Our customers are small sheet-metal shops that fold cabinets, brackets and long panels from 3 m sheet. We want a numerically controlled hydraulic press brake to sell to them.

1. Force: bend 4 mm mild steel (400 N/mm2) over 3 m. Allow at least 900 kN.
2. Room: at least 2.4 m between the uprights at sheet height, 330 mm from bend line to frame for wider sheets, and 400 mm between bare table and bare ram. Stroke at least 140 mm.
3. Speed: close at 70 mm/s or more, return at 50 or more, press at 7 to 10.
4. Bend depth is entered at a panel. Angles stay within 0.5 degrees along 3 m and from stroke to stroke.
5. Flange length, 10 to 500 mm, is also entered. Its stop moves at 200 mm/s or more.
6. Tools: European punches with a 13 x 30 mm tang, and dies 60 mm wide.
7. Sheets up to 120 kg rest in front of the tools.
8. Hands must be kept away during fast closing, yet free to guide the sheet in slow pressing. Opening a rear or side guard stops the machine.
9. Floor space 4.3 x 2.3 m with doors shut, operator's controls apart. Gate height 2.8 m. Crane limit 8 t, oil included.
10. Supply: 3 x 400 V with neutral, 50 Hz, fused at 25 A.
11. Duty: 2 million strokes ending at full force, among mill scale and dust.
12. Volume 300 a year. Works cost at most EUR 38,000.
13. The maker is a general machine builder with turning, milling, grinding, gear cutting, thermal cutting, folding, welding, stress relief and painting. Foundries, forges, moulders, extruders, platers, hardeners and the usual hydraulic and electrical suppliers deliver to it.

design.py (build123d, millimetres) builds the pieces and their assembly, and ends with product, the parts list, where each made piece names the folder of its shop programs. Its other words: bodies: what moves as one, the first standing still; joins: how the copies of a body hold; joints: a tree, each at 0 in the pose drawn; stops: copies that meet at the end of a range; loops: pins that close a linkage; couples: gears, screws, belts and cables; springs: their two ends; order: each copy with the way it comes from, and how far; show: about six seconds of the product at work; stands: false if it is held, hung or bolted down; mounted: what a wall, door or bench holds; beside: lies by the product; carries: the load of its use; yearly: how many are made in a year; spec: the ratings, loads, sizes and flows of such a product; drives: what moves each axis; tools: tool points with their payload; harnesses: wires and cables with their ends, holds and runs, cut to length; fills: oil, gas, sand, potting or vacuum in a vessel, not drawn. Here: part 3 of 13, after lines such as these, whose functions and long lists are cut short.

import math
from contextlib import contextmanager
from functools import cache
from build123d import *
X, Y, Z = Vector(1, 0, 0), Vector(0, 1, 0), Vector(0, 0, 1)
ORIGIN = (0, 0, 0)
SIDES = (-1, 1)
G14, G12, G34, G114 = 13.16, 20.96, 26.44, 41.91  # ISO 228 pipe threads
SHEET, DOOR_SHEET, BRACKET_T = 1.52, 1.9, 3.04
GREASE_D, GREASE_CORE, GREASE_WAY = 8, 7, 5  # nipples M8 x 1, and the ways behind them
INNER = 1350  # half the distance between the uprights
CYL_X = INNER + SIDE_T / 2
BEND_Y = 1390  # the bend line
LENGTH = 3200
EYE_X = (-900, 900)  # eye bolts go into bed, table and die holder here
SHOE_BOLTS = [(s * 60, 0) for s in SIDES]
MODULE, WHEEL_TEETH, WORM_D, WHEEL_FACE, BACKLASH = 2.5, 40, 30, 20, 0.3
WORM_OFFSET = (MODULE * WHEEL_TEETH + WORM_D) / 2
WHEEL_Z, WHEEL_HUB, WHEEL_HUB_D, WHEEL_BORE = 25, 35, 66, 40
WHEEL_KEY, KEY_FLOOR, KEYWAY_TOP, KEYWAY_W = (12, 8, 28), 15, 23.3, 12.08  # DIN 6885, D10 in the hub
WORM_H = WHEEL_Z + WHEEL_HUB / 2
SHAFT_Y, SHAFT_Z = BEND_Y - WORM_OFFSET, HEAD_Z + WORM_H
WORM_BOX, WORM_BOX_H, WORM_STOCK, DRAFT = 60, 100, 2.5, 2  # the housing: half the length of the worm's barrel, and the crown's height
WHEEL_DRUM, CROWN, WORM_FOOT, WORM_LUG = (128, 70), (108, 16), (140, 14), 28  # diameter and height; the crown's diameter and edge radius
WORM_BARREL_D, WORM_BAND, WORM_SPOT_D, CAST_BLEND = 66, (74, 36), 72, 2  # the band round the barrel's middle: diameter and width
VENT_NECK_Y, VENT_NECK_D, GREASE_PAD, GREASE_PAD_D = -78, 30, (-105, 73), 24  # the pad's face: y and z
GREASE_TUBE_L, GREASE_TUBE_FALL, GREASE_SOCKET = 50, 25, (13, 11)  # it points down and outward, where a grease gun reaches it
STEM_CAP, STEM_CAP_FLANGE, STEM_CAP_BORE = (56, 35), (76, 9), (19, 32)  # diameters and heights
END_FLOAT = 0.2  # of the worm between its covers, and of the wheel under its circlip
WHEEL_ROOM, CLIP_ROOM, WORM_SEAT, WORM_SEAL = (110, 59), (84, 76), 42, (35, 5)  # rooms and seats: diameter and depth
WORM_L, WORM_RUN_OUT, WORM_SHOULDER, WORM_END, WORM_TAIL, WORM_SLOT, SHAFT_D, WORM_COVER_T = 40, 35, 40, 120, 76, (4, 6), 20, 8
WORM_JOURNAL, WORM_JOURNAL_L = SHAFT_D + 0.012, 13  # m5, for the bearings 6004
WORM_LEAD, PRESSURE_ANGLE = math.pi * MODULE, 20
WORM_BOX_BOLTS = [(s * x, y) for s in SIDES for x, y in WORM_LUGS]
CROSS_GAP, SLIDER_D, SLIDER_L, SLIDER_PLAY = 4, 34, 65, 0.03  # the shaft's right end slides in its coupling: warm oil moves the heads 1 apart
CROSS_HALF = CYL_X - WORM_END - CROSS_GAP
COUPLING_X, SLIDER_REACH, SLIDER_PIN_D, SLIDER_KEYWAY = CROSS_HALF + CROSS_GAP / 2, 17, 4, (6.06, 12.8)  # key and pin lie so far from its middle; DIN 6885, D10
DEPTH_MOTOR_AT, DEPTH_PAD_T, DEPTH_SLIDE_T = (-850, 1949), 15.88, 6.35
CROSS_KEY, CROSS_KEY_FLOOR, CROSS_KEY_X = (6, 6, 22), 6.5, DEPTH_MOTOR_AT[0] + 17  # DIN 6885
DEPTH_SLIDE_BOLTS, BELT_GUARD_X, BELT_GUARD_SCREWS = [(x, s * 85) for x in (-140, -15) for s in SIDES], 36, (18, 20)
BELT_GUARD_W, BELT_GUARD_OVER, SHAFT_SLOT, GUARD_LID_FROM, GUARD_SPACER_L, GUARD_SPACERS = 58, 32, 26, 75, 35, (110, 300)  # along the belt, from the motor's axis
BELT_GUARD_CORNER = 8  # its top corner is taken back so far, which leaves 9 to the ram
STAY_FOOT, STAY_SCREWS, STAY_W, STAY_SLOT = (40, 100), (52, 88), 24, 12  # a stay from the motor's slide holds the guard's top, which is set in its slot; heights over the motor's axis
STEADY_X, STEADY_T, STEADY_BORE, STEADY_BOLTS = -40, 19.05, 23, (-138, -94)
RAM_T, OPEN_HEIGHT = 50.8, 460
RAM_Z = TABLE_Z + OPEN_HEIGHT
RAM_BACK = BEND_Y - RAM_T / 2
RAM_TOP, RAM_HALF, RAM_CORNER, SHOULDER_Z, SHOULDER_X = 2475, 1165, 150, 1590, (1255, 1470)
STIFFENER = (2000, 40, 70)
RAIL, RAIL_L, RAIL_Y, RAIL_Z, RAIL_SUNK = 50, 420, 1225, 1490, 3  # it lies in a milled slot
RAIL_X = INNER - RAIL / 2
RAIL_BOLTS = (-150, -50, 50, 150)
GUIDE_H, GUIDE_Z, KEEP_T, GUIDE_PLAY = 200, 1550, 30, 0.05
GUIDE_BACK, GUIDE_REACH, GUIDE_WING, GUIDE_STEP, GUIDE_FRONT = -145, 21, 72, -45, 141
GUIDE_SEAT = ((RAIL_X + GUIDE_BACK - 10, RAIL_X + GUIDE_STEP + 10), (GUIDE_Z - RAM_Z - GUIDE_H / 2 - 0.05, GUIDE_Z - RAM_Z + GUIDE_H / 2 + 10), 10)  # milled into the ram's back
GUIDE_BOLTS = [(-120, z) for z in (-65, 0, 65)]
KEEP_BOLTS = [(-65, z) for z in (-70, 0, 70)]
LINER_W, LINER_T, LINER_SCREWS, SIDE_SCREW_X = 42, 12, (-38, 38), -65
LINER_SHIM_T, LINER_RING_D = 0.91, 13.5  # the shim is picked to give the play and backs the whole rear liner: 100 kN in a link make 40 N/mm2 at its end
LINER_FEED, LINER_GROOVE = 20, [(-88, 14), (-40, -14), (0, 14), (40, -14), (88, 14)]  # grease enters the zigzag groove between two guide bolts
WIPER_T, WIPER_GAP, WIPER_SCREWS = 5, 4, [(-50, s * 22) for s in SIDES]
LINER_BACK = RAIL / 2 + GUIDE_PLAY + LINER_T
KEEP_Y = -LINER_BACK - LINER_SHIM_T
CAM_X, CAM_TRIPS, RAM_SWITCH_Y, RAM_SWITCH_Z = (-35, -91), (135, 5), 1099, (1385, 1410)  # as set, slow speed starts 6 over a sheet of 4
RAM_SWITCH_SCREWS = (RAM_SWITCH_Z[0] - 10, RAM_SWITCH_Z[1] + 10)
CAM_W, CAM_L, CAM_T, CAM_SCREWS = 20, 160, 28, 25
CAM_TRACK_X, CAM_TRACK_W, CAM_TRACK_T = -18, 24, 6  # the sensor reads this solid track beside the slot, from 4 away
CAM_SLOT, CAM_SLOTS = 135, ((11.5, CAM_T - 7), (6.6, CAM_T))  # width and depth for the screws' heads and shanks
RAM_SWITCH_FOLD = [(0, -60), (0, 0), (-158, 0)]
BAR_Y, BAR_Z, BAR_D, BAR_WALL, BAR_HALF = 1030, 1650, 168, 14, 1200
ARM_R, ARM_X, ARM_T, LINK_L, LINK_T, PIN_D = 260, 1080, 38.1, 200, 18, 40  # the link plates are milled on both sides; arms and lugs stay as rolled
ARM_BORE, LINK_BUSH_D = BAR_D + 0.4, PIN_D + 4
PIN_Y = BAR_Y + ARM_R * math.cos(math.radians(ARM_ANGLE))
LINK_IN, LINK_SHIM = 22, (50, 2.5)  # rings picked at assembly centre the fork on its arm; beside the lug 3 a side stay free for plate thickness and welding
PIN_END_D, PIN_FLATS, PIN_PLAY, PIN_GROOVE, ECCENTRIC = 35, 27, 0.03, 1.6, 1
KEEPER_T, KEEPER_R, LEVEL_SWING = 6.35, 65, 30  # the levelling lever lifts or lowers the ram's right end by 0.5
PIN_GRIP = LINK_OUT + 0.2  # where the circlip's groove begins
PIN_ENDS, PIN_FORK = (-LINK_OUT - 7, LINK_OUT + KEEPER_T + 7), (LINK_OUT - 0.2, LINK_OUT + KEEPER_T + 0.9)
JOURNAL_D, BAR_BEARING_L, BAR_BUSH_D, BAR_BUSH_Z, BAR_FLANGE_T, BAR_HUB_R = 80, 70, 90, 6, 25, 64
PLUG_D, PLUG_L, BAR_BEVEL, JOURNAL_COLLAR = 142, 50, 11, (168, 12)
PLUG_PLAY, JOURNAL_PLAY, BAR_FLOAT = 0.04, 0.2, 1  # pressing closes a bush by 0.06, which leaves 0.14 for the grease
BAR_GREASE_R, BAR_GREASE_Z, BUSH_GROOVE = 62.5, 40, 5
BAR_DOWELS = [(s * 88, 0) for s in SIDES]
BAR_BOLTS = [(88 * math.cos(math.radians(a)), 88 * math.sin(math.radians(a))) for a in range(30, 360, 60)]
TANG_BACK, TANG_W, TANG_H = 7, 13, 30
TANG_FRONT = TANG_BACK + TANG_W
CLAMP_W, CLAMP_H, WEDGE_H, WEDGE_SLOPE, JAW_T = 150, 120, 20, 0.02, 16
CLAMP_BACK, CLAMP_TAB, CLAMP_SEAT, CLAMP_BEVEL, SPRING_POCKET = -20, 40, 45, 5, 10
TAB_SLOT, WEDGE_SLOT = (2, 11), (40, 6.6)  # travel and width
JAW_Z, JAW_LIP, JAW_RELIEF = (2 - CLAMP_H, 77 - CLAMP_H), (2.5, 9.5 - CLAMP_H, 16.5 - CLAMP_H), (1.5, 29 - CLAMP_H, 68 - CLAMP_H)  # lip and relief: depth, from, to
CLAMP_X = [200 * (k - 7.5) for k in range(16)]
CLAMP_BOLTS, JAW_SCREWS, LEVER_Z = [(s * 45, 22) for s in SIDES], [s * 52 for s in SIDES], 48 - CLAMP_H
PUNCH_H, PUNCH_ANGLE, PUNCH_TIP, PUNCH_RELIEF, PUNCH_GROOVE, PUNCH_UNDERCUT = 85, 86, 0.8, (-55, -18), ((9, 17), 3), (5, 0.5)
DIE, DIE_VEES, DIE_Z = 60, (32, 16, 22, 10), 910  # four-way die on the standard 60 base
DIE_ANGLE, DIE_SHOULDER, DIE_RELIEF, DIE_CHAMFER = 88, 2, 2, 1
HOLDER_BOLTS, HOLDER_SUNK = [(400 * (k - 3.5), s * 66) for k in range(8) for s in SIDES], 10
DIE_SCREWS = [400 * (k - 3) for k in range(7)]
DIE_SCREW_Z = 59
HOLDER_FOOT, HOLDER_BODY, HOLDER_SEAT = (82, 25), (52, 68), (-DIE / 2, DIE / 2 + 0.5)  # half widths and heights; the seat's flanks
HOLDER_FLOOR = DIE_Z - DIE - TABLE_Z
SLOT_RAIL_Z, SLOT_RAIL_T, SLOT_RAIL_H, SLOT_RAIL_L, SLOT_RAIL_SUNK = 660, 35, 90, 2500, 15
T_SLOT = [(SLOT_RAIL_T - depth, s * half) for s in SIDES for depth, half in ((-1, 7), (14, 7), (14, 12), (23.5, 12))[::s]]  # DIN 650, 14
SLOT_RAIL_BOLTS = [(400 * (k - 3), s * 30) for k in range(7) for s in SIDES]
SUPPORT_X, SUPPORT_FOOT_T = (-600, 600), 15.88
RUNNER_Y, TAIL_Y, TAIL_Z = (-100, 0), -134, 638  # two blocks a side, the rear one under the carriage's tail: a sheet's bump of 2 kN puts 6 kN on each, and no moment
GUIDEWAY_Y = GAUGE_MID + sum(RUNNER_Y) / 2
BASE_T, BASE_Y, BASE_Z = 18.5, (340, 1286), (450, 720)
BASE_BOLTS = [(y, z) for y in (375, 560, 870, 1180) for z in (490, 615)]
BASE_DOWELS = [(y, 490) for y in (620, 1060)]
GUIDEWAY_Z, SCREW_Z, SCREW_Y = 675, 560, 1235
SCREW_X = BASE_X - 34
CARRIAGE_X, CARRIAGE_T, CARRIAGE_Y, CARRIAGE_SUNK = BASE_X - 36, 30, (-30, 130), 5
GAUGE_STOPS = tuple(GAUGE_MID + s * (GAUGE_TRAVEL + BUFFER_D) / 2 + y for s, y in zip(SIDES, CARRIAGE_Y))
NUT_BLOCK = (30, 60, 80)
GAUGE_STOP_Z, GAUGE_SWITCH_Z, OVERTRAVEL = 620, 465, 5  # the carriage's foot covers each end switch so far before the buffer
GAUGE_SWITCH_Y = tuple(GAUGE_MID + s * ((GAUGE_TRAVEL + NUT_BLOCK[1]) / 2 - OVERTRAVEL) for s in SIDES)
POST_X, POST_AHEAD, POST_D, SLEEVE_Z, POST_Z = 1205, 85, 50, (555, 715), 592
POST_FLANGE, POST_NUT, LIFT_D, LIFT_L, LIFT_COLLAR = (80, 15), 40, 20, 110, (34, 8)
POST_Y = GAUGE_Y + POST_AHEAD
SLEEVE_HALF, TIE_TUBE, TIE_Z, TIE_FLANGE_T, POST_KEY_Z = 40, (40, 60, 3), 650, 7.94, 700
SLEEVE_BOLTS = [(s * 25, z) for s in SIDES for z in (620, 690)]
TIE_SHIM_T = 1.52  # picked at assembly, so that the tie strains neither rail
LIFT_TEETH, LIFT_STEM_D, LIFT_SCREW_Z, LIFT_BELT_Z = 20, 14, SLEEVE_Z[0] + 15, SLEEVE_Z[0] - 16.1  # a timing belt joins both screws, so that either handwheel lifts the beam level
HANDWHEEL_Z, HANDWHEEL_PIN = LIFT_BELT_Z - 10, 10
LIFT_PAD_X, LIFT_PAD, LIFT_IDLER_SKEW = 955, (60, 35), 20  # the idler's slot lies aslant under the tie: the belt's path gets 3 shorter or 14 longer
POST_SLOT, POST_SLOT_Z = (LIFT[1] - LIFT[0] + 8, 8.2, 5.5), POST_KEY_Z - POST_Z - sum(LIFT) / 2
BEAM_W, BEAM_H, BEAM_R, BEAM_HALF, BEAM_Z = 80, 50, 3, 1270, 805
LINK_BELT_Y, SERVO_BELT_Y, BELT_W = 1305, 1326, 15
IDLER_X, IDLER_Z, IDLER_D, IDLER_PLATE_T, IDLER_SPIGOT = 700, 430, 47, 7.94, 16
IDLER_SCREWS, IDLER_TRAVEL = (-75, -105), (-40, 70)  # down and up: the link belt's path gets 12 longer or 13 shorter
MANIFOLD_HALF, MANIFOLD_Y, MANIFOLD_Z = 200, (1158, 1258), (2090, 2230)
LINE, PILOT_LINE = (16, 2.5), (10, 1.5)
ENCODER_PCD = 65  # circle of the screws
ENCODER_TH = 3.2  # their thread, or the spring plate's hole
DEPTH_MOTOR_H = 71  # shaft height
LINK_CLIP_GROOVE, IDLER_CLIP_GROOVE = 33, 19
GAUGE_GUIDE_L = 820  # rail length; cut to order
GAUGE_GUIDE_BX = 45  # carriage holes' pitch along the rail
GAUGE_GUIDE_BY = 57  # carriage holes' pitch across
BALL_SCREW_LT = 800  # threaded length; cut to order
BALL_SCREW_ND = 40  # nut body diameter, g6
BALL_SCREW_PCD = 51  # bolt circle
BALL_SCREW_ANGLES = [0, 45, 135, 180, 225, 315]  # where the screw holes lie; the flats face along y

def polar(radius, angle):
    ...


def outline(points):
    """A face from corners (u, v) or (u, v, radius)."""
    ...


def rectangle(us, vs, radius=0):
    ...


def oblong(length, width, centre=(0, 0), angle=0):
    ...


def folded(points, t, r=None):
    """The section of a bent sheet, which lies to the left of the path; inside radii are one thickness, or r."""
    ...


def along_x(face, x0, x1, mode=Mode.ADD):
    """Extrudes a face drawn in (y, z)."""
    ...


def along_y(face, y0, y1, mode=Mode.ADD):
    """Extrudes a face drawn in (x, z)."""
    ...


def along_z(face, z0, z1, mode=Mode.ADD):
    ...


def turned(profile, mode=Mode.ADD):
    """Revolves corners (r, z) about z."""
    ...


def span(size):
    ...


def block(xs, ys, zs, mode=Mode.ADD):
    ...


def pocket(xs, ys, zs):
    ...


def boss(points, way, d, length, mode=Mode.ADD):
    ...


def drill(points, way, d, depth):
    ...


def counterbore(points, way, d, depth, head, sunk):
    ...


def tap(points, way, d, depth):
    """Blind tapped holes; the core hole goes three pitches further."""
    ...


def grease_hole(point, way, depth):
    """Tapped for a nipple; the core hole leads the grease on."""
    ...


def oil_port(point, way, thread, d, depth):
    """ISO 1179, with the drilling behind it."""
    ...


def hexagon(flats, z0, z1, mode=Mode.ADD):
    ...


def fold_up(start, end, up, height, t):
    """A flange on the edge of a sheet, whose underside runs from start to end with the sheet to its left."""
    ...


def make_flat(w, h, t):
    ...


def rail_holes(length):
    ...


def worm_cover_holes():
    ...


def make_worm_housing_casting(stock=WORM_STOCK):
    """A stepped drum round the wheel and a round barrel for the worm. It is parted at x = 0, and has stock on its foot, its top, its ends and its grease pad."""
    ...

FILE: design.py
@cache
def make_worm_housing():
    """Grease goes in at the pad and down to the worm; the vent over it keeps the pressure off the seals."""
    casting, (pad_y, pad_z), lug = make_worm_housing_casting(), GREASE_PAD, WORM_FOOT[1]
    with BuildPart() as housing:
        add(casting)
        block(span(2 * WORM_FOOT[0]), (pad_y, -pad_y), (0, WORM_BOX_H), Mode.INTERSECT)
        for d, depth in ((WHEEL_BORE + 0.1, WORM_BOX_H - 10), (16, WORM_BOX_H)):
            drill([ORIGIN], Z, d, depth)
        drill([(-WORM_BOX, -WORM_OFFSET, WORM_H)], X, WORM_SEAT, 2 * WORM_BOX)
        counterbore([(x, y, lug + 3) for x, y in WORM_BOX_BOLTS], -Z, 11, lug + 3, 18, 3)
        oil_port((0, VENT_NECK_Y, WORM_BOX_H), -Z, G14, GREASE_WAY, WORM_BOX_H - WORM_H)
        oil_port((0, pad_y, pad_z), Y, G14, GREASE_WAY - 1, VENT_NECK_Y - pad_y)
        for s in SIDES:
            drill([(s * WORM_BOX, -WORM_OFFSET, WORM_H)], X * s, WORM_SPOT_D, WORM_LUG + 2)
            tap([(s * WORM_BOX, y - WORM_OFFSET, WORM_H + z) for y, z in worm_cover_holes()], X * -s, 5, 14)
        tap([(s * ENCODER_PCD / 2, 0, WORM_BOX_H) for s in SIDES], -Z, 3, 8)
    return housing.part


@cache
def make_worm_cover():
    with BuildPart() as cover:
        boss([ORIGIN], Z, WORM_BARREL_D, WORM_COVER_T)
        chamfer(cover.edges().group_by(Axis.Z)[-1], 1.5)
        boss([ORIGIN], -Z, WORM_SEAT - 0.05, WORM_BOX - WORM_SHOULDER - 12 - END_FLOAT / 2)
        drill([(0, 0, WORM_SEAL[1])], -Z, WORM_SEAL[0], 15)
        drill([ORIGIN], Z, SHAFT_D + 2, WORM_COVER_T)
        drill([(x, y, 0) for x, y in worm_cover_holes()], Z, 5.5, WORM_COVER_T)
    return cover.part


def make_stem_cap():
    """It covers the left stop screw's stem; on the right the encoder sits here."""
    (d, h), (flange, t) = STEM_CAP, STEM_CAP_FLANGE
    with BuildPart() as cap:
        turned([(0, 0), (flange / 2, 0), (flange / 2, t), (d / 2, t), (d / 4, h, d / 8), (0, h)])
        drill([ORIGIN], Z, *STEM_CAP_BORE)
        drill([(s * ENCODER_PCD / 2, 0, 0) for s in SIDES], Z, ENCODER_TH, t)
    return cap.part


@cache
def make_gear_vent():
    """Its sprung poppet is left out."""
    with BuildPart() as vent:
        turned([(3, -11), (G14 / 2, -11), (G14 / 2, 0), (8, 0), (8, 11), (14, 11), (14, 26, 4), (0, 26), (0, 18), (3, 18)])
        hexagon(19, 0, 7)
        drill([ORIGIN], Z, 6, 7)
    return vent.part


@cache
def make_grease_tube():
    """Brazed into a banjo eye; its other end is tapped for the nipple."""
    with BuildPart() as tube:
        boss([ORIGIN], Z, PILOT_LINE[0], GREASE_TUBE_L)
        boss([(0, 0, GREASE_TUBE_L)], -Z, *GREASE_SOCKET)
        grease_hole((0, 0, GREASE_TUBE_L), -Z, GREASE_TUBE_L)
    return tube.part


@cache
def make_shaft_seal():
    """Its back is z = 0; the lip is drawn at its free size."""
    rim, lip = WORM_SEAL[0] / 2, SHAFT_D / 2 - 0.3
    with BuildPart() as seal:
        turned([(lip + 1, 0), (rim, 0), (rim, 7), (rim - 1.5, 7), (rim - 1.5, 1.5), (lip + 2.5, 1.5), (lip + 2.5, 6), (lip + 1, 6), (lip, 5)])
    return seal.part


def make_worm_blank():
    root, tip, r = WORM_D / 2 - 1.25 * MODULE - 0.4, WORM_D / 2 + MODULE, SHAFT_D / 2
    journal = (WORM_JOURNAL / 2, WORM_SHOULDER), (WORM_JOURNAL / 2, WORM_SHOULDER + WORM_JOURNAL_L), (r, WORM_SHOULDER + WORM_JOURNAL_L + 1)
    half = lambda s, end: [(q, s * z) for q, z in ((tip, WORM_L / 2), (root, WORM_L / 2), (root, WORM_RUN_OUT), (12.5, WORM_RUN_OUT), (12.5, WORM_SHOULDER), *journal, (r, end - 1), (r - 1, end), (0, end))]
    with BuildPart() as blank:
        revolve(Rot(0, 0, 100) * (Plane.XZ * outline(half(-1, WORM_TAIL)[::-1] + half(1, WORM_END))), Axis.Z)
    return blank.part


@cache
def make_worm():
    """One start, right hand; a gap lies toward +x at z = 0. The slot in its tail takes a screwdriver, or drives the limit switch."""
    r, flank, blank = WORM_D / 2, math.tan(math.radians(PRESSURE_ANGLE)), make_worm_blank()
    root, tip, half = r - 1.25 * MODULE, r + MODULE, WORM_LEAD / 4 + BACKLASH / 2
    gap = outline([(root, (r - root) * flank - half), (tip + 0.3, -half - (MODULE + 0.3) * flank), (tip + 0.3, half + (MODULE + 0.3) * flank), (root, half - (r - root) * flank)])
    one_turn = Solid.sweep(Plane.XZ * gap, Wire([Edge.make_helix(WORM_LEAD, WORM_LEAD, r)]), is_frenet=True)
    with BuildPart() as worm:
        add(blank)
        for k in range(-3, 3):
            with Locations((0, 0, k * WORM_LEAD)):
                add(one_turn, mode=Mode.SUBTRACT)
        pocket(span(SHAFT_D), span(WORM_SLOT[0]), (-WORM_TAIL, WORM_SLOT[1] - WORM_TAIL))
        drill([(-SHAFT_D / 2, 0, CYL_X - COUPLING_X - SLIDER_REACH)], X, SLIDER_PIN_D, SHAFT_D)
    return worm.part


def make_depth_limit_housing():
    """Its flange lies on a worm cover."""
    with BuildPart() as housing:
        turned([(0, 0), (WORM_BARREL_D / 2, 0), (WORM_BARREL_D / 2, 4), (22, 4), (22, 52, 4), (0, 52)])
        counterbore([ORIGIN], Z, 10.1, 30, 24, 10)
        drill([(x, y, 0) for x, y in worm_cover_holes()], Z, 5.5, 4)
        boss([(0, 20, 38)], Y, 12, 18)  # M12 socket
    return housing.part


def make_depth_limit_shaft():
    with BuildPart() as shaft:
        boss([(0, 0, 9)], Z, 10, 21)
        block(span(9), span(WORM_SLOT[0] - 0.1), (3, 9))
    return shaft.part


@cache
def make_worm_wheel():
    """Hobbed as a helical wheel at the worm's lead angle."""
    r = MODULE * WHEEL_TEETH / 2
    base, twist = r * math.cos(math.radians(PRESSURE_ANGLE)), math.degrees(WHEEL_FACE * MODULE / WORM_D / r)

    def half(radius):
        involute = lambda a: math.tan(a) - a
        return math.degrees(math.pi / 2 / WHEEL_TEETH + involute(math.radians(PRESSURE_ANGLE)) - involute(math.acos(min(base / radius, 1))))

    radii, step = (r - 1.25 * MODULE, r, r + MODULE), 360 / WHEEL_TEETH
    with BuildSketch(Plane.XY.offset(-WHEEL_FACE / 2)) as teeth:
        with BuildLine():
            for a in (k * step - twist / 2 for k in range(WHEEL_TEETH)):
                rising, falling = ([polar(q, a + s * half(q)) for q in radii] for s in SIDES)
                ThreePointArc(*rising)
                Line(rising[-1], falling[-1])
                ThreePointArc(*falling[::-1])
                Line(falling[0], polar(radii[0], a + step - half(radii[0])))
        make_face()
    with BuildPart() as wheel:
        add(Solid.extrude_linear_with_rotation(teeth.sketch.face(), (0, 0, -WHEEL_FACE / 2), (0, 0, WHEEL_FACE), twist))
        Cylinder(WHEEL_HUB_D / 2, WHEEL_HUB)
        Cylinder(WHEEL_BORE / 2, WHEEL_HUB, mode=Mode.SUBTRACT)
        pocket((0, KEYWAY_TOP), span(KEYWAY_W), span(WHEEL_HUB))
    return wheel.part


def make_cross_shaft():
    with BuildPart() as shaft:
        Cylinder(SHAFT_D / 2, 2 * CROSS_HALF)
        chamfer(shaft.edges().filter_by(GeomType.CIRCLE), 1)
        for x in (CROSS_KEY_X, COUPLING_X - SLIDER_REACH):
            along_y(oblong(CROSS_KEY[2], CROSS_KEY[0], (0, x), 90), CROSS_KEY_FLOOR, SHAFT_D, Mode.SUBTRACT)
    return shaft.part


@cache
def make_shaft_coupling():
    """A slit clamp coupling: opened, it lets one stop be trimmed."""
    with BuildPart() as coupling:
        Cylinder(21, 65)
        Cylinder(10, 65, mode=Mode.SUBTRACT)
        pocket((0, 21), span(2), span(65))
        boss([(15, -8, z) for z in (-24, -9, 9, 24)], Y, 6, 16)
        drill([(15, 8, z) for z in (-24, -9, 9, 24)], Y, 10.5, 14)
    return coupling.part


@cache
def make_sliding_coupling():
    """Pinned to the right worm; the cross shaft and its key slide in the other half."""
    with BuildPart() as coupling:
        Cylinder(SLIDER_D / 2, SLIDER_L)
        Cylinder((SHAFT_D + SLIDER_PLAY) / 2, SLIDER_L, mode=Mode.SUBTRACT)
        chamfer(coupling.edges().filter_by(GeomType.CIRCLE), 1)
        pocket((0, SLIDER_KEYWAY[1]), span(SLIDER_KEYWAY[0]), span(SLIDER_L))
        drill([(0, -SLIDER_D / 2, SLIDER_REACH)], Y, SLIDER_PIN_D, SLIDER_D)
    return coupling.part


def make_shaft_steady():
    """About the cross shaft; it is screwed to the manifold's front."""
    back = MANIFOLD_Y[1] - SHAFT_Y
    with BuildPart() as steady:
        along_x(outline([(back, -153), (back + 20, -153), (back + 20, -76, 10), (22, -14, 15), (22, 22, 15), (-16, 22, 15), (back, -55, 20)]), *span(STEADY_T))
        drill([(-STEADY_T / 2, 0, 0)], X, STEADY_BORE, STEADY_T)
        drill([(0, back, z) for z in STEADY_BOLTS], Y, 9, 20)
    return steady.part


def make_depth_motor_slide():
    """The motor stands on z = 0; the slots tension the belt."""
    reach, half = BELT_GUARD_SCREWS
    with BuildPart() as slide:
        along_z(rectangle((-160, BELT_GUARD_X + 35), span(212), 10), -DEPTH_SLIDE_T, 0)
        for centre in DEPTH_SLIDE_BOLTS:
            along_z(oblong(25, 9, centre, 90), -DEPTH_SLIDE_T, 0, Mode.SUBTRACT)
        drill([(BELT_GUARD_X + reach, s * half, 0) for s in SIDES] + [(BELT_GUARD_X + STAY_W, -up, 0) for up in STAY_SCREWS], -Z, 6, DEPTH_SLIDE_T)
    return slide.part


def make_depth_belt_guard():
    """About the motor's axis: x toward the tank, y up. Its flanges reach over the belt, its foot is folded the other way."""
    run = DEPTH_RUN
    point = lambda aside, along: (run.cross(Z) * aside + run * along) / run.length
    half, top, foot = BELT_GUARD_W / 2 - SHEET, run.length + BELT_GUARD_OVER, [Vector(DEPTH_MOTOR_H - 2 * SHEET, y) for y in span(64)]
    rear, front = (point(half, 60), point(half, top)), (point(-half, run.length - 2), point(-half, -28))
    corner = point(BELT_GUARD_CORNER - half, top), point(0.5 - half, run.length + 2)
    flat = lambda *points: [tuple(p)[:2] for p in points]
    with BuildPart() as guard:
        along_z(outline(flat(foot[0] - X * 5, *foot, foot[1] - X * 5, point(half, 50), rear[1], *corner, *front, point(5 - half, -28))), 0, SHEET)
        along_z(oblong(66, SHAFT_SLOT, (run.X, run.Y + 20), 90), 0, SHEET, Mode.SUBTRACT)
        drill([point(0, along) for along in GUARD_SPACERS], Z, 4.5, SHEET)
        for edge in (rear, corner, front):
            fold_up(*edge, Z, BELT_GUARD_X - 2, SHEET)
        fold_up(foot[1] + Z * SHEET, foot[0] + Z * SHEET, -Z, 32, SHEET)
        drill([(DEPTH_MOTOR_H, s * BELT_GUARD_SCREWS[1], -BELT_GUARD_SCREWS[0]) for s in SIDES], -X, 6.6, SHEET)
    return guard.part


def make_belt_guard_lid():
    """y runs along the belt. It shuts the guard's open side above the motor, and its flange the top."""
    shaft, top, inset = DEPTH_RUN.length, DEPTH_RUN.length + BELT_GUARD_OVER + 1.5, BELT_GUARD_CORNER - BELT_GUARD_W / 2
    with BuildPart() as lid:
        along_x(folded([(GUARD_LID_FROM, 0), (top, 0), (top, -GUARD_SPACER_L - SHEET)], SHEET), *span(BELT_GUARD_W))
        along_z(oblong(BELT_GUARD_W + SHAFT_SLOT, SHAFT_SLOT, (BELT_GUARD_W / 2, shaft)), 0, SHEET, Mode.SUBTRACT)
        along_z(outline([(-BELT_GUARD_W / 2, shaft), (inset, top - 6), (inset, top + 2), (-BELT_GUARD_W / 2, top + 2)]), -GUARD_SPACER_L - SHEET, SHEET, Mode.SUBTRACT)
        drill([(0, y, 0) for y in GUARD_SPACERS], Z, 4.5, SHEET)
    return lid.part


@cache
def make_guard_stay():
    """y and z as in the machine."""
    (_, y, z), half, edge, (low, high) = STAY_EYE, STAY_W / 2, DEPTH_MOTOR.position.Y + 2 * BRACKET_T, (DEPTH_MOTOR_AT[1] + up for up in STAY_FOOT)
    with BuildPart() as stay:
        along_x(outline([(edge, low), (edge + 55, low, 15), (y + 16, z - half, 15), (y + 16, z + half, 5), (y - 18, z + half, 5), (edge + 30, high, 15), (edge, high)]), 0, BRACKET_T)
        along_x(oblong(STAY_SLOT + 4.5, 4.5, (y, z)), 0, BRACKET_T, Mode.SUBTRACT)
        fold_up(Vector(0, edge, high), Vector(0, edge, low), X, 34, BRACKET_T)
        drill([(STAY_W, edge, DEPTH_MOTOR_AT[1] + up) for up in STAY_SCREWS], -Y, 6.6, 2 * BRACKET_T)
    return stay.part


def make_guard_spacer():
    with BuildPart() as spacer:
        hexagon(8, -GUARD_SPACER_L, 0)
        drill([ORIGIN], -Z, 4, 10)
        drill([(0, 0, -GUARD_SPACER_L)], Z, 4, 10)
    return spacer.part


def pulley_radius(teeth):
    """HTD 5M: the outside lies 0.57 under the pitch line."""
    return 5 * teeth / 2 / math.pi - 0.57


@cache
def make_pulley(teeth, bore, key=None, tracks=(0,)):
    r = pulley_radius(teeth)
    with BuildPart() as pulley:
        for z in tracks:
            with BuildSketch(Plane.XY.offset(z - 8.5)):
                Circle(r)
                with PolarLocations(r - 0.6, teeth):
                    Circle(1.5, mode=Mode.SUBTRACT)
            extrude(amount=17)
            boss([(0, 0, z - 10), (0, 0, z + 8.5)], Z, 2 * r + 6, 1.5)
        boss([ORIGIN], Z, 2 * r - 7, tracks[-1] + 16)
        drill([(0, 0, -10)], Z, bore, tracks[-1] + 26)
        if key:
            pocket(span(key[0]), (0, key[1]), (-10, tracks[-1] + 16))
        drill([ORIGIN], X, 5, r + 1)
    return pulley.part


def make_belt(wheels):
    """A closed belt round wheels (u, v, radius), listed anticlockwise; its teeth are left off."""
    normals = []
    for (u, v, r), (p, q, s) in zip(wheels, [*wheels[1:], wheels[0]]):
        normals.append(math.degrees(math.atan2(q - v, p - u) - math.acos((r - s) / math.hypot(p - u, q - v))))
    with BuildPart() as belt:
        with BuildSketch():
            for grow, mode in ((1.7, Mode.ADD), (0, Mode.SUBTRACT)):
                arcs = [[Vector(u, v) + polar(r + grow, a + f * ((b - a) % 360)) for f in (0, 0.5, 1)] for (u, v, r), a, b in zip(wheels, [normals[-1], *normals], normals)]
                with BuildLine():
                    for arc, following in zip(arcs, [*arcs[1:], arcs[0]]):
                        ThreePointArc(*arc)
                        Line(arc[2], following[0])
                make_face(mode=mode)
        extrude(amount=BELT_W / 2, both=True)
    return belt.part


# ---------------------------------------------------------------- Ram, guides and torsion bar

def make_ram():
    """From its lower edge, on the bend line."""
    shoulder, top = SHOULDER_Z - RAM_Z, RAM_TOP - RAM_Z
    right = [(LENGTH / 2, 0), (LENGTH / 2, 85), (1480, 85, 30), (SHOULDER_X[1], shoulder), (SHOULDER_X[0], shoulder, 40), (RAM_HALF, shoulder + 200, 100), (RAM_HALF, top, RAM_CORNER)]
    with BuildPart() as ram:
        along_y(outline(right + [(-x, *rest) for x, *rest in right[::-1]]), *span(RAM_T))
        pocket(span(LENGTH), (TANG_BACK, RAM_T), (0, CLAMP_SEAT))  # the clamps' seat
        drill([(s * 800, -RAM_T / 2, top - 260) for s in SIDES], Y, 65, RAM_T)  # for slings
        tap([(c + x, TANG_BACK, z) for c in CLAMP_X for x, z in CLAMP_BOLTS], -Y, 10, 20)
        tap([(s * CYL_X + x, y, shoulder) for s in SIDES for x, y in SHOE_BOLTS], -Z, 16, 30)
        for s in SIDES:
            along_y(rectangle([s * x for x in GUIDE_SEAT[0]], *GUIDE_SEAT[1:]), -RAM_T, RAIL_Y + GUIDE_FRONT - BEND_Y, Mode.SUBTRACT)
        drill([(s * (RAIL_X + x), -RAM_T / 2, GUIDE_Z - RAM_Z + z) for s in SIDES for x, z in GUIDE_BOLTS], Y, 20, RAM_T)
    return ram.part


def make_ram_stiffener():
    return make_flat(*STIFFENER)


@cache
def make_ram_lug():
    reach = RAM_BACK - PIN_Y
    with BuildPart() as lug:
        along_x(outline([(reach, -85), (reach, 85), (-45, 38, 40), (-45, -38, 40)]), *span(ARM_T))
        drill([(-ARM_T / 2, 0, 0)], X, LINK_BUSH_D, ARM_T)
    return lug.part


@cache
def make_guide_rail():
    with BuildPart() as rail:
        block((-RAIL / 2, RAIL / 2 + RAIL_SUNK), span(RAIL), span(RAIL_L))
        chamfer(rail.edges().filter_by(Axis.Z), 1)
        counterbore([(-RAIL / 2, 0, z) for z in RAIL_BOLTS], X, 17.5, RAIL + RAIL_SUNK, 26, 20)
    return rail.part


@cache
def make_guide_block():
    """About the rail's middle; it carries the front and side liners."""
    with BuildPart() as guide:
        along_z(outline([(GUIDE_BACK, KEEP_Y), (-LINER_BACK, KEEP_Y), (-LINER_BACK, LINER_BACK), (GUIDE_REACH, LINER_BACK), (GUIDE_REACH, GUIDE_WING), (GUIDE_STEP, GUIDE_WING),
                         (GUIDE_STEP, GUIDE_FRONT), (GUIDE_BACK, GUIDE_FRONT)]), *span(GUIDE_H))
        drill([(x, KEEP_Y, z) for x, z in GUIDE_BOLTS], Y, 22, GUIDE_FRONT - KEEP_Y)
        tap([(x, KEEP_Y, z) for x, z in KEEP_BOLTS], Y, 16, 28)
        counterbore([(0, GUIDE_WING, z) for z in LINER_SCREWS], -Y, 6.6, 40, 11, 8)
        counterbore([(GUIDE_BACK, 0, z) for z in LINER_SCREWS], X, 6.6, 110, 11, SIDE_SCREW_X - GUIDE_BACK)
        grease_hole((0, GUIDE_WING, LINER_FEED), -Y, 40)
        grease_hole((GUIDE_BACK, 0, LINER_FEED), X, 75)
        drill([(-LINER_BACK, 0, LINER_FEED)], -X, GREASE_WAY, 35)
        for s in SIDES:
            tap([(x, y, s * GUIDE_H / 2) for x, y in WIPER_SCREWS], Z * -s, 5, 15)
    return guide.part


@cache
def make_keep_plate():
    with BuildPart() as plate:
        block((GUIDE_BACK, GUIDE_REACH), (-KEEP_T, 0), span(GUIDE_H))
        drill([(x, 0, z) for x, z in GUIDE_BOLTS], -Y, 22, KEEP_T)
        drill([(x, 0, z) for x, z in KEEP_BOLTS], -Y, 17.5, KEEP_T)
        drill([(0, 0, z) for z in LINER_SCREWS], -Y, 6.6, KEEP_T)
        tap([(x, -KEEP_T, z) for x in CAM_X for z in span(CAM_SCREWS)], Y, 6, 13)
        grease_hole((0, -KEEP_T, LINER_FEED), Y, KEEP_T)
        drill([(0, 0, LINER_FEED)], -Y, LINER_RING_D, 1)  # an O-ring leads the grease across to the liner
    return plate.part


@cache
def make_guide_liner():
    """Its sliding face is z = 0."""
    with BuildPart() as liner:
        block(span(GUIDE_H), span(LINER_W), (0, LINER_T))
        drill([(x, 0, 0) for x in LINER_SCREWS], Z, 6, LINER_T)
        drill([(LINER_FEED, 0, 0)], Z, GREASE_WAY - 1, LINER_T)
        with BuildSketch():
            for a, b in zip(LINER_GROOVE, LINER_GROOVE[1:]):
                SlotCenterPoint((Vector(a) + b) / 2, b, GREASE_WAY)
        extrude(amount=1, mode=Mode.SUBTRACT)
    return liner.part

def make_liner_shim():
    with BuildPart() as shim:
        along_z(rectangle(span(GUIDE_H), span(LINER_W), 2), 0, LINER_SHIM_T)
        drill([(x, 0, 0) for x in LINER_SCREWS], Z, 6.6, LINER_SHIM_T)
        drill([(LINER_FEED, 0, 0)], Z, LINER_RING_D, LINER_SHIM_T)
    return shim.part


def wiper_plate(t, gap):
    """The felt, which touches the rail, or its cover."""
    inner = RAIL / 2 + gap
    with BuildPart() as wiper:
        along_z(outline([(-62, -38, 5), (GUIDE_REACH, -38), (GUIDE_REACH, -inner), (-inner, -inner), (-inner, inner), (GUIDE_REACH, inner), (GUIDE_REACH, 38), (-62, 38, 5)]), *span(t))
        drill([(x, y, -t / 2) for x, y in WIPER_SCREWS], Z, 5.5, t)
    return wiper.part


def make_guide_wiper():
    return wiper_plate(WIPER_T, 0)


def make_wiper_cover():
    return wiper_plate(BRACKET_T, 1.5)


def make_switch_cam():
    with BuildPart() as cam:
        block(span(CAM_W), (-CAM_T, 0), span(CAM_L))
        block([CAM_TRACK_X + x for x in span(CAM_TRACK_W)], (-CAM_T, CAM_TRACK_T - CAM_T), span(CAM_L))
        for width, depth in CAM_SLOTS:
            along_y(oblong(CAM_SLOT + width, width, angle=90), -CAM_T, depth - CAM_T, Mode.SUBTRACT)
    return cam.part


def make_ram_switch_bracket():
    low, high = RAM_SWITCH_Z
    with BuildPart() as bracket:
        along_z(folded(RAM_SWITCH_FOLD, BRACKET_T), -25, high - low + 25)
        drill([(x + CAM_TRACK_X - RAIL / 2, 0, z - low) for x, z in zip(CAM_X, RAM_SWITCH_Z)], -Y, 18.5, 5)  # sensor bracket M18
        drill([(0, -40, z - low) for z in RAM_SWITCH_SCREWS], -X, 9, 5)
    return bracket.part


@cache
def make_proximity_switch():
    """M18 x 1; its face is z = 0."""
    with BuildPart() as switch:
        boss([ORIGIN], -Z, 18, 50)
        boss([ORIGIN], -Z, 12, 62)
    return switch.part


def make_torsion_tube():
    """Each end is bored for its journal and bevelled for the seam."""
    r, plug = BAR_D / 2, PLUG_D / 2
    half = [(r - BAR_WALL, BAR_HALF - PLUG_L - 2), (plug, BAR_HALF - PLUG_L - 2), (plug, BAR_HALF), (plug + 2, BAR_HALF), (r, BAR_HALF - BAR_BEVEL)]
    with BuildPart() as tube:
        turned(half + [(q, -z) for q, z in half[::-1]])
        drill([ORIGIN], X, 5, r)  # lets the air out in welding
    return tube.part


@cache
def make_bar_journal():
    """Welded into the tube's end at z = 0."""
    seat, end = INNER - BAR_BEARING_L - BAR_HALF - BAR_FLOAT, INNER - BAR_HALF - 5
    plug, r, collar = (PLUG_D - PLUG_PLAY) / 2, (JOURNAL_D - JOURNAL_PLAY) / 2, JOURNAL_COLLAR[0] / 2
    with BuildPart() as journal:
        turned([(0, -PLUG_L), (plug - 2, -PLUG_L), (plug, 2 - PLUG_L), (plug, 0), (collar, 0), (collar, JOURNAL_COLLAR[1]), (50, 25), (50, seat), (r, seat, 1), (r, end - 4), (r - 1.5, end), (0, end)])
    return journal.part


@cache
def make_bar_arm():
    with BuildPart() as arm:
        with BuildSketch():
            lean = math.degrees(math.acos((115 - 45) / ARM_R))
            Circle(115)
            with Locations((ARM_R, 0)):
                Circle(45)
            Polygon(polar(115, lean), polar(115, -lean), Vector(ARM_R, 0) + polar(45, -lean), Vector(ARM_R, 0) + polar(45, lean), align=None)
        extrude(amount=ARM_T / 2, both=True)
        drill([(0, 0, -ARM_T / 2)], Z, ARM_BORE, ARM_T)
        drill([(ARM_R, 0, -ARM_T / 2)], Z, LINK_BUSH_D, ARM_T)
    return arm.part


@cache
def make_bar_bearing():
    seat = BAR_BUSH_D / 2
    with BuildPart() as housing:
        turned([(42, 0), (108, 0), (108, BAR_FLANGE_T), (BAR_HUB_R, BAR_FLANGE_T, 4), (BAR_HUB_R, BAR_BEARING_L), (seat + 1, BAR_BEARING_L), (seat, BAR_BEARING_L - 2), (seat, BAR_BUSH_Z), (42, BAR_BUSH_Z)])
        drill([(x, y, 0) for x, y in BAR_BOLTS], Z, 17.5, BAR_FLANGE_T)
        drill([(x, y, 0) for x, y in BAR_DOWELS], Z, 16, BAR_FLANGE_T)
        drill([(-BAR_HUB_R, 0, BAR_GREASE_Z)], X, 14, BAR_HUB_R - BAR_GREASE_R)
        grease_hole((-BAR_GREASE_R, 0, BAR_GREASE_Z), X, 20)
    return housing.part


@cache
def make_bar_bush():
    """z as in its housing; a ring groove outside and one inside pass the grease, however it is pressed in."""
    bore, seat, (low, high) = JOURNAL_D / 2, BAR_BUSH_D / 2 + 0.035, (BAR_GREASE_Z + z for z in span(BUSH_GROOVE))
    with BuildPart() as bush:
        turned([(bore, BAR_BUSH_Z), (seat - 1, BAR_BUSH_Z), (seat, BAR_BUSH_Z + 3), (seat, low), (seat - 1, low), (seat - 1, high), (seat, high), (seat, BAR_BEARING_L),
                (bore + 1.5, BAR_BEARING_L), (bore, BAR_BEARING_L - 1.5), (bore, high), (bore + 1, high), (bore + 1, low), (bore, low)])
        drill([(0, 0, BAR_GREASE_Z)], -X, BUSH_GROOVE - 1, seat)
    return bush.part


@cache
def make_link_plate():
    with BuildPart() as link:
        along_x(oblong(LINK_L + 80, 80, (0, -LINK_L / 2), 90), *span(LINK_T))
        drill([(-LINK_T / 2, 0, z) for z in (0, -LINK_L)], X, PIN_END_D, LINK_T)
        drill([(-LINK_T / 2, 0, z) for z in (-KEEPER_R, KEEPER_R - LINK_L)], X, 10, LINK_T)
    return link.part


@cache
def make_link_pin(offset=0):
    """Its middle, which runs in the bush, may lie off centre. A circlip goes on at -z, the keeper's fork and the nipple at +z."""
    r, groove, (low, high) = (PIN_END_D - PIN_PLAY) / 2, LINK_CLIP_GROOVE / 2, PIN_ENDS
    with BuildPart() as pin:
        turned([(0, low), (r - 1, low), (r, low + 2), (r, -PIN_GRIP - PIN_GROOVE), (groove, -PIN_GRIP - PIN_GROOVE), (groove, -PIN_GRIP), (r, -PIN_GRIP), (r, high - 2), (r - 1, high), (0, high)])
        boss([(offset, 0, -LINK_IN)], Z, PIN_D - PIN_PLAY, 2 * LINK_IN)
        for s in SIDES:
            pocket((s * PIN_FLATS / 2, s * PIN_D), span(PIN_D), PIN_FORK)
        grease_hole((0, 0, high), -Z, high + 3)
        drill([ORIGIN], -X, GREASE_WAY - 1, PIN_D)
    return pin.part


def make_eccentric_pin():
    return make_link_pin(ECCENTRIC)


def keeper_fork(tail):
    """A fork about the pin's flats; its tail lies toward +y."""
    gap = PIN_FLATS / 2 + 0.1
    right = [(gap, PIN_END_D / 2 + 0.5, 2), (gap, -14), (28, -14, 4), *tail]
    along_z(outline(right + [(-x, *rest) for x, *rest in right[::-1]]), 0, KEEPER_T)


@cache
def make_pin_keeper():
    with BuildPart() as keeper:
        keeper_fork([(28, 30), (14, KEEPER_R + 16, 10)])
        drill([(0, KEEPER_R, 0)], Z, 11, KEEPER_T)
    return keeper.part


def make_levelling_lever():
    """It turns the eccentric pin, and is clamped by the screw in its slot."""
    with BuildPart() as lever:
        keeper_fork([(28, 20), (54, 52, 12), (36, KEEPER_R + 16, 20)])
        with BuildSketch():
            SlotArc(Edge.make_circle(KEEPER_R, start_angle=90 - LEVEL_SWING, end_angle=90 + LEVEL_SWING), 11)
        extrude(amount=KEEPER_T, mode=Mode.SUBTRACT)
    return lever.part


# ---------------------------------------------------------------- Tooling

def wedge_line(x):
    return x, x * WEDGE_SLOPE - WEDGE_H


@cache
def make_clamp_body():
    """Euro clamp, from the ram's lower edge on the bend line."""
    half, roof = CLAMP_W / 2, TANG_H + 1 - CLAMP_H
    with BuildPart() as body:
        along_x(outline([(CLAMP_BACK, CLAMP_BEVEL - CLAMP_H), (CLAMP_BACK + CLAMP_BEVEL, -CLAMP_H), (TANG_BACK, -CLAMP_H), (TANG_BACK, roof), (TANG_FRONT, roof),
                         (TANG_FRONT, CLAMP_TAB), (CLAMP_BACK, CLAMP_TAB)]), -half, half)
        along_y(outline([wedge_line(-half), wedge_line(half), (half, CLAMP_TAB), (-half, CLAMP_TAB)]), CLAMP_BACK, TANG_BACK, Mode.SUBTRACT)
        for centre in CLAMP_BOLTS:
            along_y(oblong(sum(TAB_SLOT), TAB_SLOT[1], centre, 90), TANG_BACK, TANG_FRONT, Mode.SUBTRACT)
        drill([(0, TANG_FRONT, LEVER_Z)], -Y, 10, 40)
        drill([(x, TANG_FRONT, LEVER_Z) for x in JAW_SCREWS], -Y, 14, SPRING_POCKET)
        tap([(x, TANG_FRONT - SPRING_POCKET, LEVER_Z) for x in JAW_SCREWS], -Y, 6, 13)
        drill([(0, TANG_BACK, -WEDGE_H / 2)], Y, 6, TANG_W)
    return body.part


@cache
def make_clamp_wedge():
    half = CLAMP_W / 2
    with BuildPart() as wedge:
        along_y(outline([wedge_line(-half), wedge_line(half), (half, 0), (-half, 0)]), CLAMP_BACK, TANG_BACK)
        along_y(oblong(sum(WEDGE_SLOT), WEDGE_SLOT[1], (0, -WEDGE_H / 2)), CLAMP_BACK, TANG_BACK, Mode.SUBTRACT)
    return wedge.part


@cache
def make_clamp_jaw():
    """It rocks on its heel; its lip stands in the tang's safety groove."""
    f, front, (low, top), (lip, *lip_z), (relief, *relief_z), b = TANG_FRONT, TANG_FRONT + JAW_T, JAW_Z, JAW_LIP, JAW_RELIEF, CLAMP_BEVEL
    with BuildPart() as jaw:
        along_x(outline([(f, top), (f, lip_z[1]), (f - lip, lip_z[1]), (f - lip, lip_z[0] + lip - 0.5), (f - 0.5, lip_z[0]), (f, lip_z[0]), (f, low),
                         (front - b, low), (front, low + b), (front, top - b), (front - b, top)]), *span(CLAMP_W))
        pocket(span(CLAMP_W), (f, f + relief), relief_z)
        drill([(0, f, LEVER_Z)], Y, 11, JAW_T)
        counterbore([(x, front, LEVER_Z) for x in JAW_SCREWS], -Y, 9, JAW_T, 15, 7)  # it opens 1 before it meets the screws' heads
    return jaw.part


@cache
def make_clamping_lever(d, stud, reach):
    """Its hub bears on z = 0."""
    with BuildPart() as lever:
        boss([ORIGIN], -Z, d, stud)
        turned([(0, 0), (0.9 * d, 0), (0.9 * d, 10), (1.1 * d, 12), (d, 32, 3), (0, 32)])
        along_y(outline([(0, 18), (reach, 38, 3), (reach, 47, 3), (0, 31)]), *span(1.2 * d))
    return lever.part


def make_punch(length):
    """Euro punch, 86 degrees, from its shoulder on the bend line."""
    b, f, ((low, high), depth), (clear, sunk) = TANG_BACK, TANG_FRONT, PUNCH_GROOVE, PUNCH_UNDERCUT
    flank = b / math.tan(math.radians(PUNCH_ANGLE / 2)) - PUNCH_H
    with BuildPart() as punch:
        along_x(outline([(-b, 0), (-b, flank), (0, -PUNCH_H, PUNCH_TIP), (b, flank), (b, PUNCH_RELIEF[0], 8), (f, PUNCH_RELIEF[1]), (f, low), (f - depth, low), (f - depth, high), (f, high),
                         (f, TANG_H), (b, TANG_H), (b, clear), (b + sunk, clear), (b + sunk, 0)]), *span(length - 0.1))
    return punch.part


def vee_corners(vee, stock=0):
    """One opening of the die, with a relief groove at its root; "stock" is left on it for grinding."""
    top, half, slope = DIE / 2 + stock, DIE_RELIEF / 2, math.tan(math.radians(DIE_ANGLE / 2))
    root = DIE / 2 - vee / 2 / slope
    apex = root + stock / math.sin(math.radians(DIE_ANGLE / 2))
    right = [(DIE / 2 - DIE_CHAMFER - stock, top), ((top - apex) * slope, top, DIE_SHOULDER + stock), (half, apex + half / slope), (half, root - half, 0.6)]
    return right + [(-u, *rest) for u, *rest in right[::-1]]


def make_die():
    corners = []
    for k, vee in enumerate(DIE_VEES):
        for u, v, *radius in vee_corners(vee):
            p = Vector(u, v).rotate(Axis.Z, 90 * k)
            corners.append((p.X, p.Y, *radius))
    with BuildPart() as die:
        along_x(outline(corners), *span(LENGTH))
        for s in SIDES:  # eye bolts, to lift and turn it
            tap([(s * LENGTH / 2, 0, 0)], X * -s, 12, 24)
    return die.part


def make_die_holder():
    with BuildPart() as holder:
        for half, height in (HOLDER_FOOT, HOLDER_BODY):
            block(span(LENGTH), (-half, half), (0, height))
        pocket(span(LENGTH), HOLDER_SEAT, (HOLDER_FLOOR, HOLDER_BODY[1]))
        counterbore([(x, y, HOLDER_FOOT[1]) for x, y in HOLDER_BOLTS], -Z, 14, HOLDER_FOOT[1], 20, HOLDER_SUNK)
        drill([(x, HOLDER_BODY[0], DIE_SCREW_Z) for x in DIE_SCREWS], -Y, 10, 22)
        tap([(x, 0, HOLDER_FLOOR) for x in EYE_X], -Z, 12, 24)
    return holder.part


def make_support_rail():
    with BuildPart() as rail:
        block(span(SLOT_RAIL_L), (0, SLOT_RAIL_T), span(SLOT_RAIL_H))
        along_x(outline(T_SLOT), *span(SLOT_RAIL_L), Mode.SUBTRACT)
        counterbore([(x, SLOT_RAIL_T, z) for x, z in SLOT_RAIL_BOLTS], -Y, 11, SLOT_RAIL_T, 18, SLOT_RAIL_SUNK)
    return rail.part


@cache
def make_slot_nut():
    """DIN 508, 14 x M12; its shoulders are z = 0."""
    with BuildPart() as nut:
        block(span(22), span(22), (-8, 0))
        block(span(22), span(13.6), (0, 8))
        drill([(0, 0, -8)], Z, 12, 16)
    return nut.part


@cache
def make_support_foot():
    with BuildPart() as foot:
        along_y(rectangle(span(120), span(110), 8), 0, SUPPORT_FOOT_T)
        drill([(s * 38, 0, 0) for s in SIDES], Y, 13.5, SUPPORT_FOOT_T)
    return foot.part


@cache
def make_support_web():
    top = DIE_Z - SLOT_RAIL_Z - 12.7
    with BuildPart() as web:
        along_x(outline([(0, -45), (70, -45, 20), (150, top - 70, 60), (470, top - 35), (470, top), (25, top), (25, 70), (0, 45)]), *span(15.88))
    return web.part


def make_support_bar():
    return make_flat(50, 480, 12.7)


# ---------------------------------------------------------------- Back gauge

def support_holes():
    """y and z of the screws in both ball screw supports."""
    return [(y, SCREW_Z + s * 35) for y in (SCREW_Y + 10, SCREW_Y + 29, SCREW_Y - BALL_SCREW_LT - 6) for s in SIDES]


@cache
def make_gauge_base():
    """All holes go through, so that it serves both sides."""
    x = -BASE_T / 2
    with BuildPart() as base:
        block(span(BASE_T), BASE_Y, BASE_Z)
        drill([(x, y, z) for y, z in BASE_BOLTS], X, 13.5, BASE_T)
        drill([(x, GUIDEWAY_Y + y, GUIDEWAY_Z) for y in rail_holes(GAUGE_GUIDE_L)] + [(x, y + s * 22, GAUGE_SWITCH_Z) for y in GAUGE_SWITCH_Y for s in SIDES], X, 6, BASE_T)
        drill([(x, y, z) for y, z in support_holes()], X, 8, BASE_T)
        drill([(x, y, GAUGE_STOP_Z) for y in GAUGE_STOPS], X, 10, BASE_T)
        drill([(x, y, z) for y, z in BASE_DOWELS], X, 10, BASE_T)
    return base.part


@cache
def make_gauge_switch_bracket():
    with BuildPart() as bracket:
        along_y(folded([(69, 32), (0, 32), (0, -12)], BRACKET_T), *span(64))
        drill([(0, s * 22, 0) for s in SIDES], X, 6.6, 5)
        drill([(51, 0, 32)], -Z, 18.5, 5)  # sensor bracket M18
    return bracket.part


def nut_holes():
    return [polar(BALL_SCREW_PCD / 2, a)[::-1] for a in BALL_SCREW_ANGLES]


def carriage(s):
    """x from the rail block's top, y from its middle."""
    screw, back, (rear, front) = s * (SCREW_X - CARRIAGE_X), -s * CARRIAGE_T, CARRIAGE_Y
    heel, foot, knee = NUT_BLOCK[1] / 2, SCREW_Z - NUT_BLOCK[2] / 2, SCREW_Z + 31
    with BuildPart() as body:
        along_x(outline([(rear, foot), (heel, foot), (heel, knee, 10), (front, knee), (front, SLEEVE_Z[1]), (TAIL_Y, SLEEVE_Z[1]), (TAIL_Y, TAIL_Z), (rear, TAIL_Z, 10)]), *sorted((0, back)))
        block((0, s * NUT_BLOCK[0]), span(NUT_BLOCK[1]), [SCREW_Z + z for z in span(NUT_BLOCK[2])])
        drill([(screw, rear, SCREW_Z)], Y, BALL_SCREW_ND, NUT_BLOCK[1])  # nut housing 25
        tap([(screw + x, rear, SCREW_Z + z) for x, z in nut_holes()], Y, 6, 15)
        counterbore([(back, y + a * GAUGE_GUIDE_BX / 2, GUIDEWAY_Z + b * GAUGE_GUIDE_BY / 2) for y in RUNNER_Y for a in SIDES for b in SIDES], X * s, 9, CARRIAGE_T, 14, CARRIAGE_SUNK)
        counterbore([(0, POST_AHEAD + y, z) for y, z in SLEEVE_BOLTS], X * -s, 11, CARRIAGE_T, 18, 11)
    return body.part


def make_left_carriage():
    return carriage(-1)


def make_right_carriage():
    return carriage(1)


@cache
def make_post_sleeve():
    """About the post; +x lies on the carriage."""
    reach, (low, high) = CARRIAGE_X - CARRIAGE_T - POST_X, SLEEVE_Z
    with BuildPart() as sleeve:
        block((-SLEEVE_HALF, reach), span(2 * SLEEVE_HALF), SLEEVE_Z)
        counterbore([(0, 0, high)], -Z, 14, high - low, POST_D, high - low - 15)
        tap([(reach, y, z) for y, z in SLEEVE_BOLTS], -X, 10, 19)
        tap([(-SLEEVE_HALF, s * 30, TIE_Z) for s in SIDES], X, 8, 16)
        drill([(0, -SLEEVE_HALF, POST_KEY_Z)], Y, 8, 2 * SLEEVE_HALF)
    return sleeve.part


@cache
def make_gauge_post():
    top, (d, t), nut = BEAM_Z - POST_Z, POST_FLANGE, LIFT_D / 2
    with BuildPart() as post:
        turned([(nut, 0), (POST_D / 2 - 1, 0), (POST_D / 2 - 0.03, 1), (POST_D / 2 - 0.03, top - t), (d / 2, top - t), (d / 2, top), (nut + 1, top), (nut + 1, POST_NUT), (nut, POST_NUT)])
        drill([(s * 32.5, 0, top) for s in SIDES], -Z, 9, t)
        along_y(oblong(POST_SLOT[0], POST_SLOT[1], (0, POST_SLOT_Z), 90), -POST_D, POST_SLOT[2] - POST_D / 2, Mode.SUBTRACT)  # its ends limit the lift
    return post.part


@cache
def make_lift_screw():
    """Its collar stands on the sleeve's floor at z = 0; pulley and handwheel sit on the stem."""
    (d, t), stem, wheel = LIFT_COLLAR, LIFT_STEM_D / 2 - 0.02, HANDWHEEL_Z - LIFT_SCREW_Z
    with BuildPart() as screw:
        turned([(0, wheel - 27), (stem, wheel - 27), (stem, 0), (d / 2, 0), (d / 2, t), (LIFT_D / 2, t), (LIFT_D / 2, LIFT_L - 2), (LIFT_D / 2 - 2, LIFT_L), (0, LIFT_L)])
        drill([(-LIFT_STEM_D / 2, 0, wheel - HANDWHEEL_PIN)], X, 4, LIFT_STEM_D)
    return screw.part


def make_lift_idler_pad():
    """Welded under the tie; the idler's bracket lies on z = 0."""
    length, size = LIFT_PAD
    with BuildPart() as pad:
        block(span(length), span(size), (0, size))
        tap([(*polar(r, -LIFT_IDLER_SKEW), 0) for r in span(IDLER_SCREWS[0] - IDLER_SCREWS[1])], Z, 10, 20)
    return pad.part


def make_lift_belt():
    idler, r = LIFT_IDLER_SEAT.position, pulley_radius(LIFT_TEETH)
    return make_belt([(-POST_X, 0, r), (idler.X, idler.Y - POST_Y, IDLER_D / 2), (POST_X, 0, r)])


@cache
def make_handwheel():
    with BuildPart() as wheel:
        turned([(7, 0), (15, 0), (15, -22), (38, -24), (38, -20), (50, -20, 5), (50, -35, 5), (38, -35), (38, -30), (7, -28)])
        boss([(0, -42, -34)], -Z, 14, 46)
        drill([(-15, 0, -HANDWHEEL_PIN)], X, 4, 30)
    return wheel.part


@cache
def make_dowel(d, length):
    with BuildPart() as pin:
        boss([ORIGIN], Z, d, length)
    return pin.part


def make_pull_dowel(d, length, screw):
    with BuildPart() as pin:
        boss([ORIGIN], Z, d, length)
        tap([(0, 0, length)], -Z, screw, 2 * screw)
    return pin.part


@cache
def make_tie_flange(t=TIE_FLANGE_T):
    with BuildPart() as flange:
        block(span(80), span(70), (0, t))
        drill([(s * 30, 0, 0) for s in SIDES], Z, 9, t)
    return flange.part


def make_tie_shim():
    return make_tie_flange(TIE_SHIM_T)
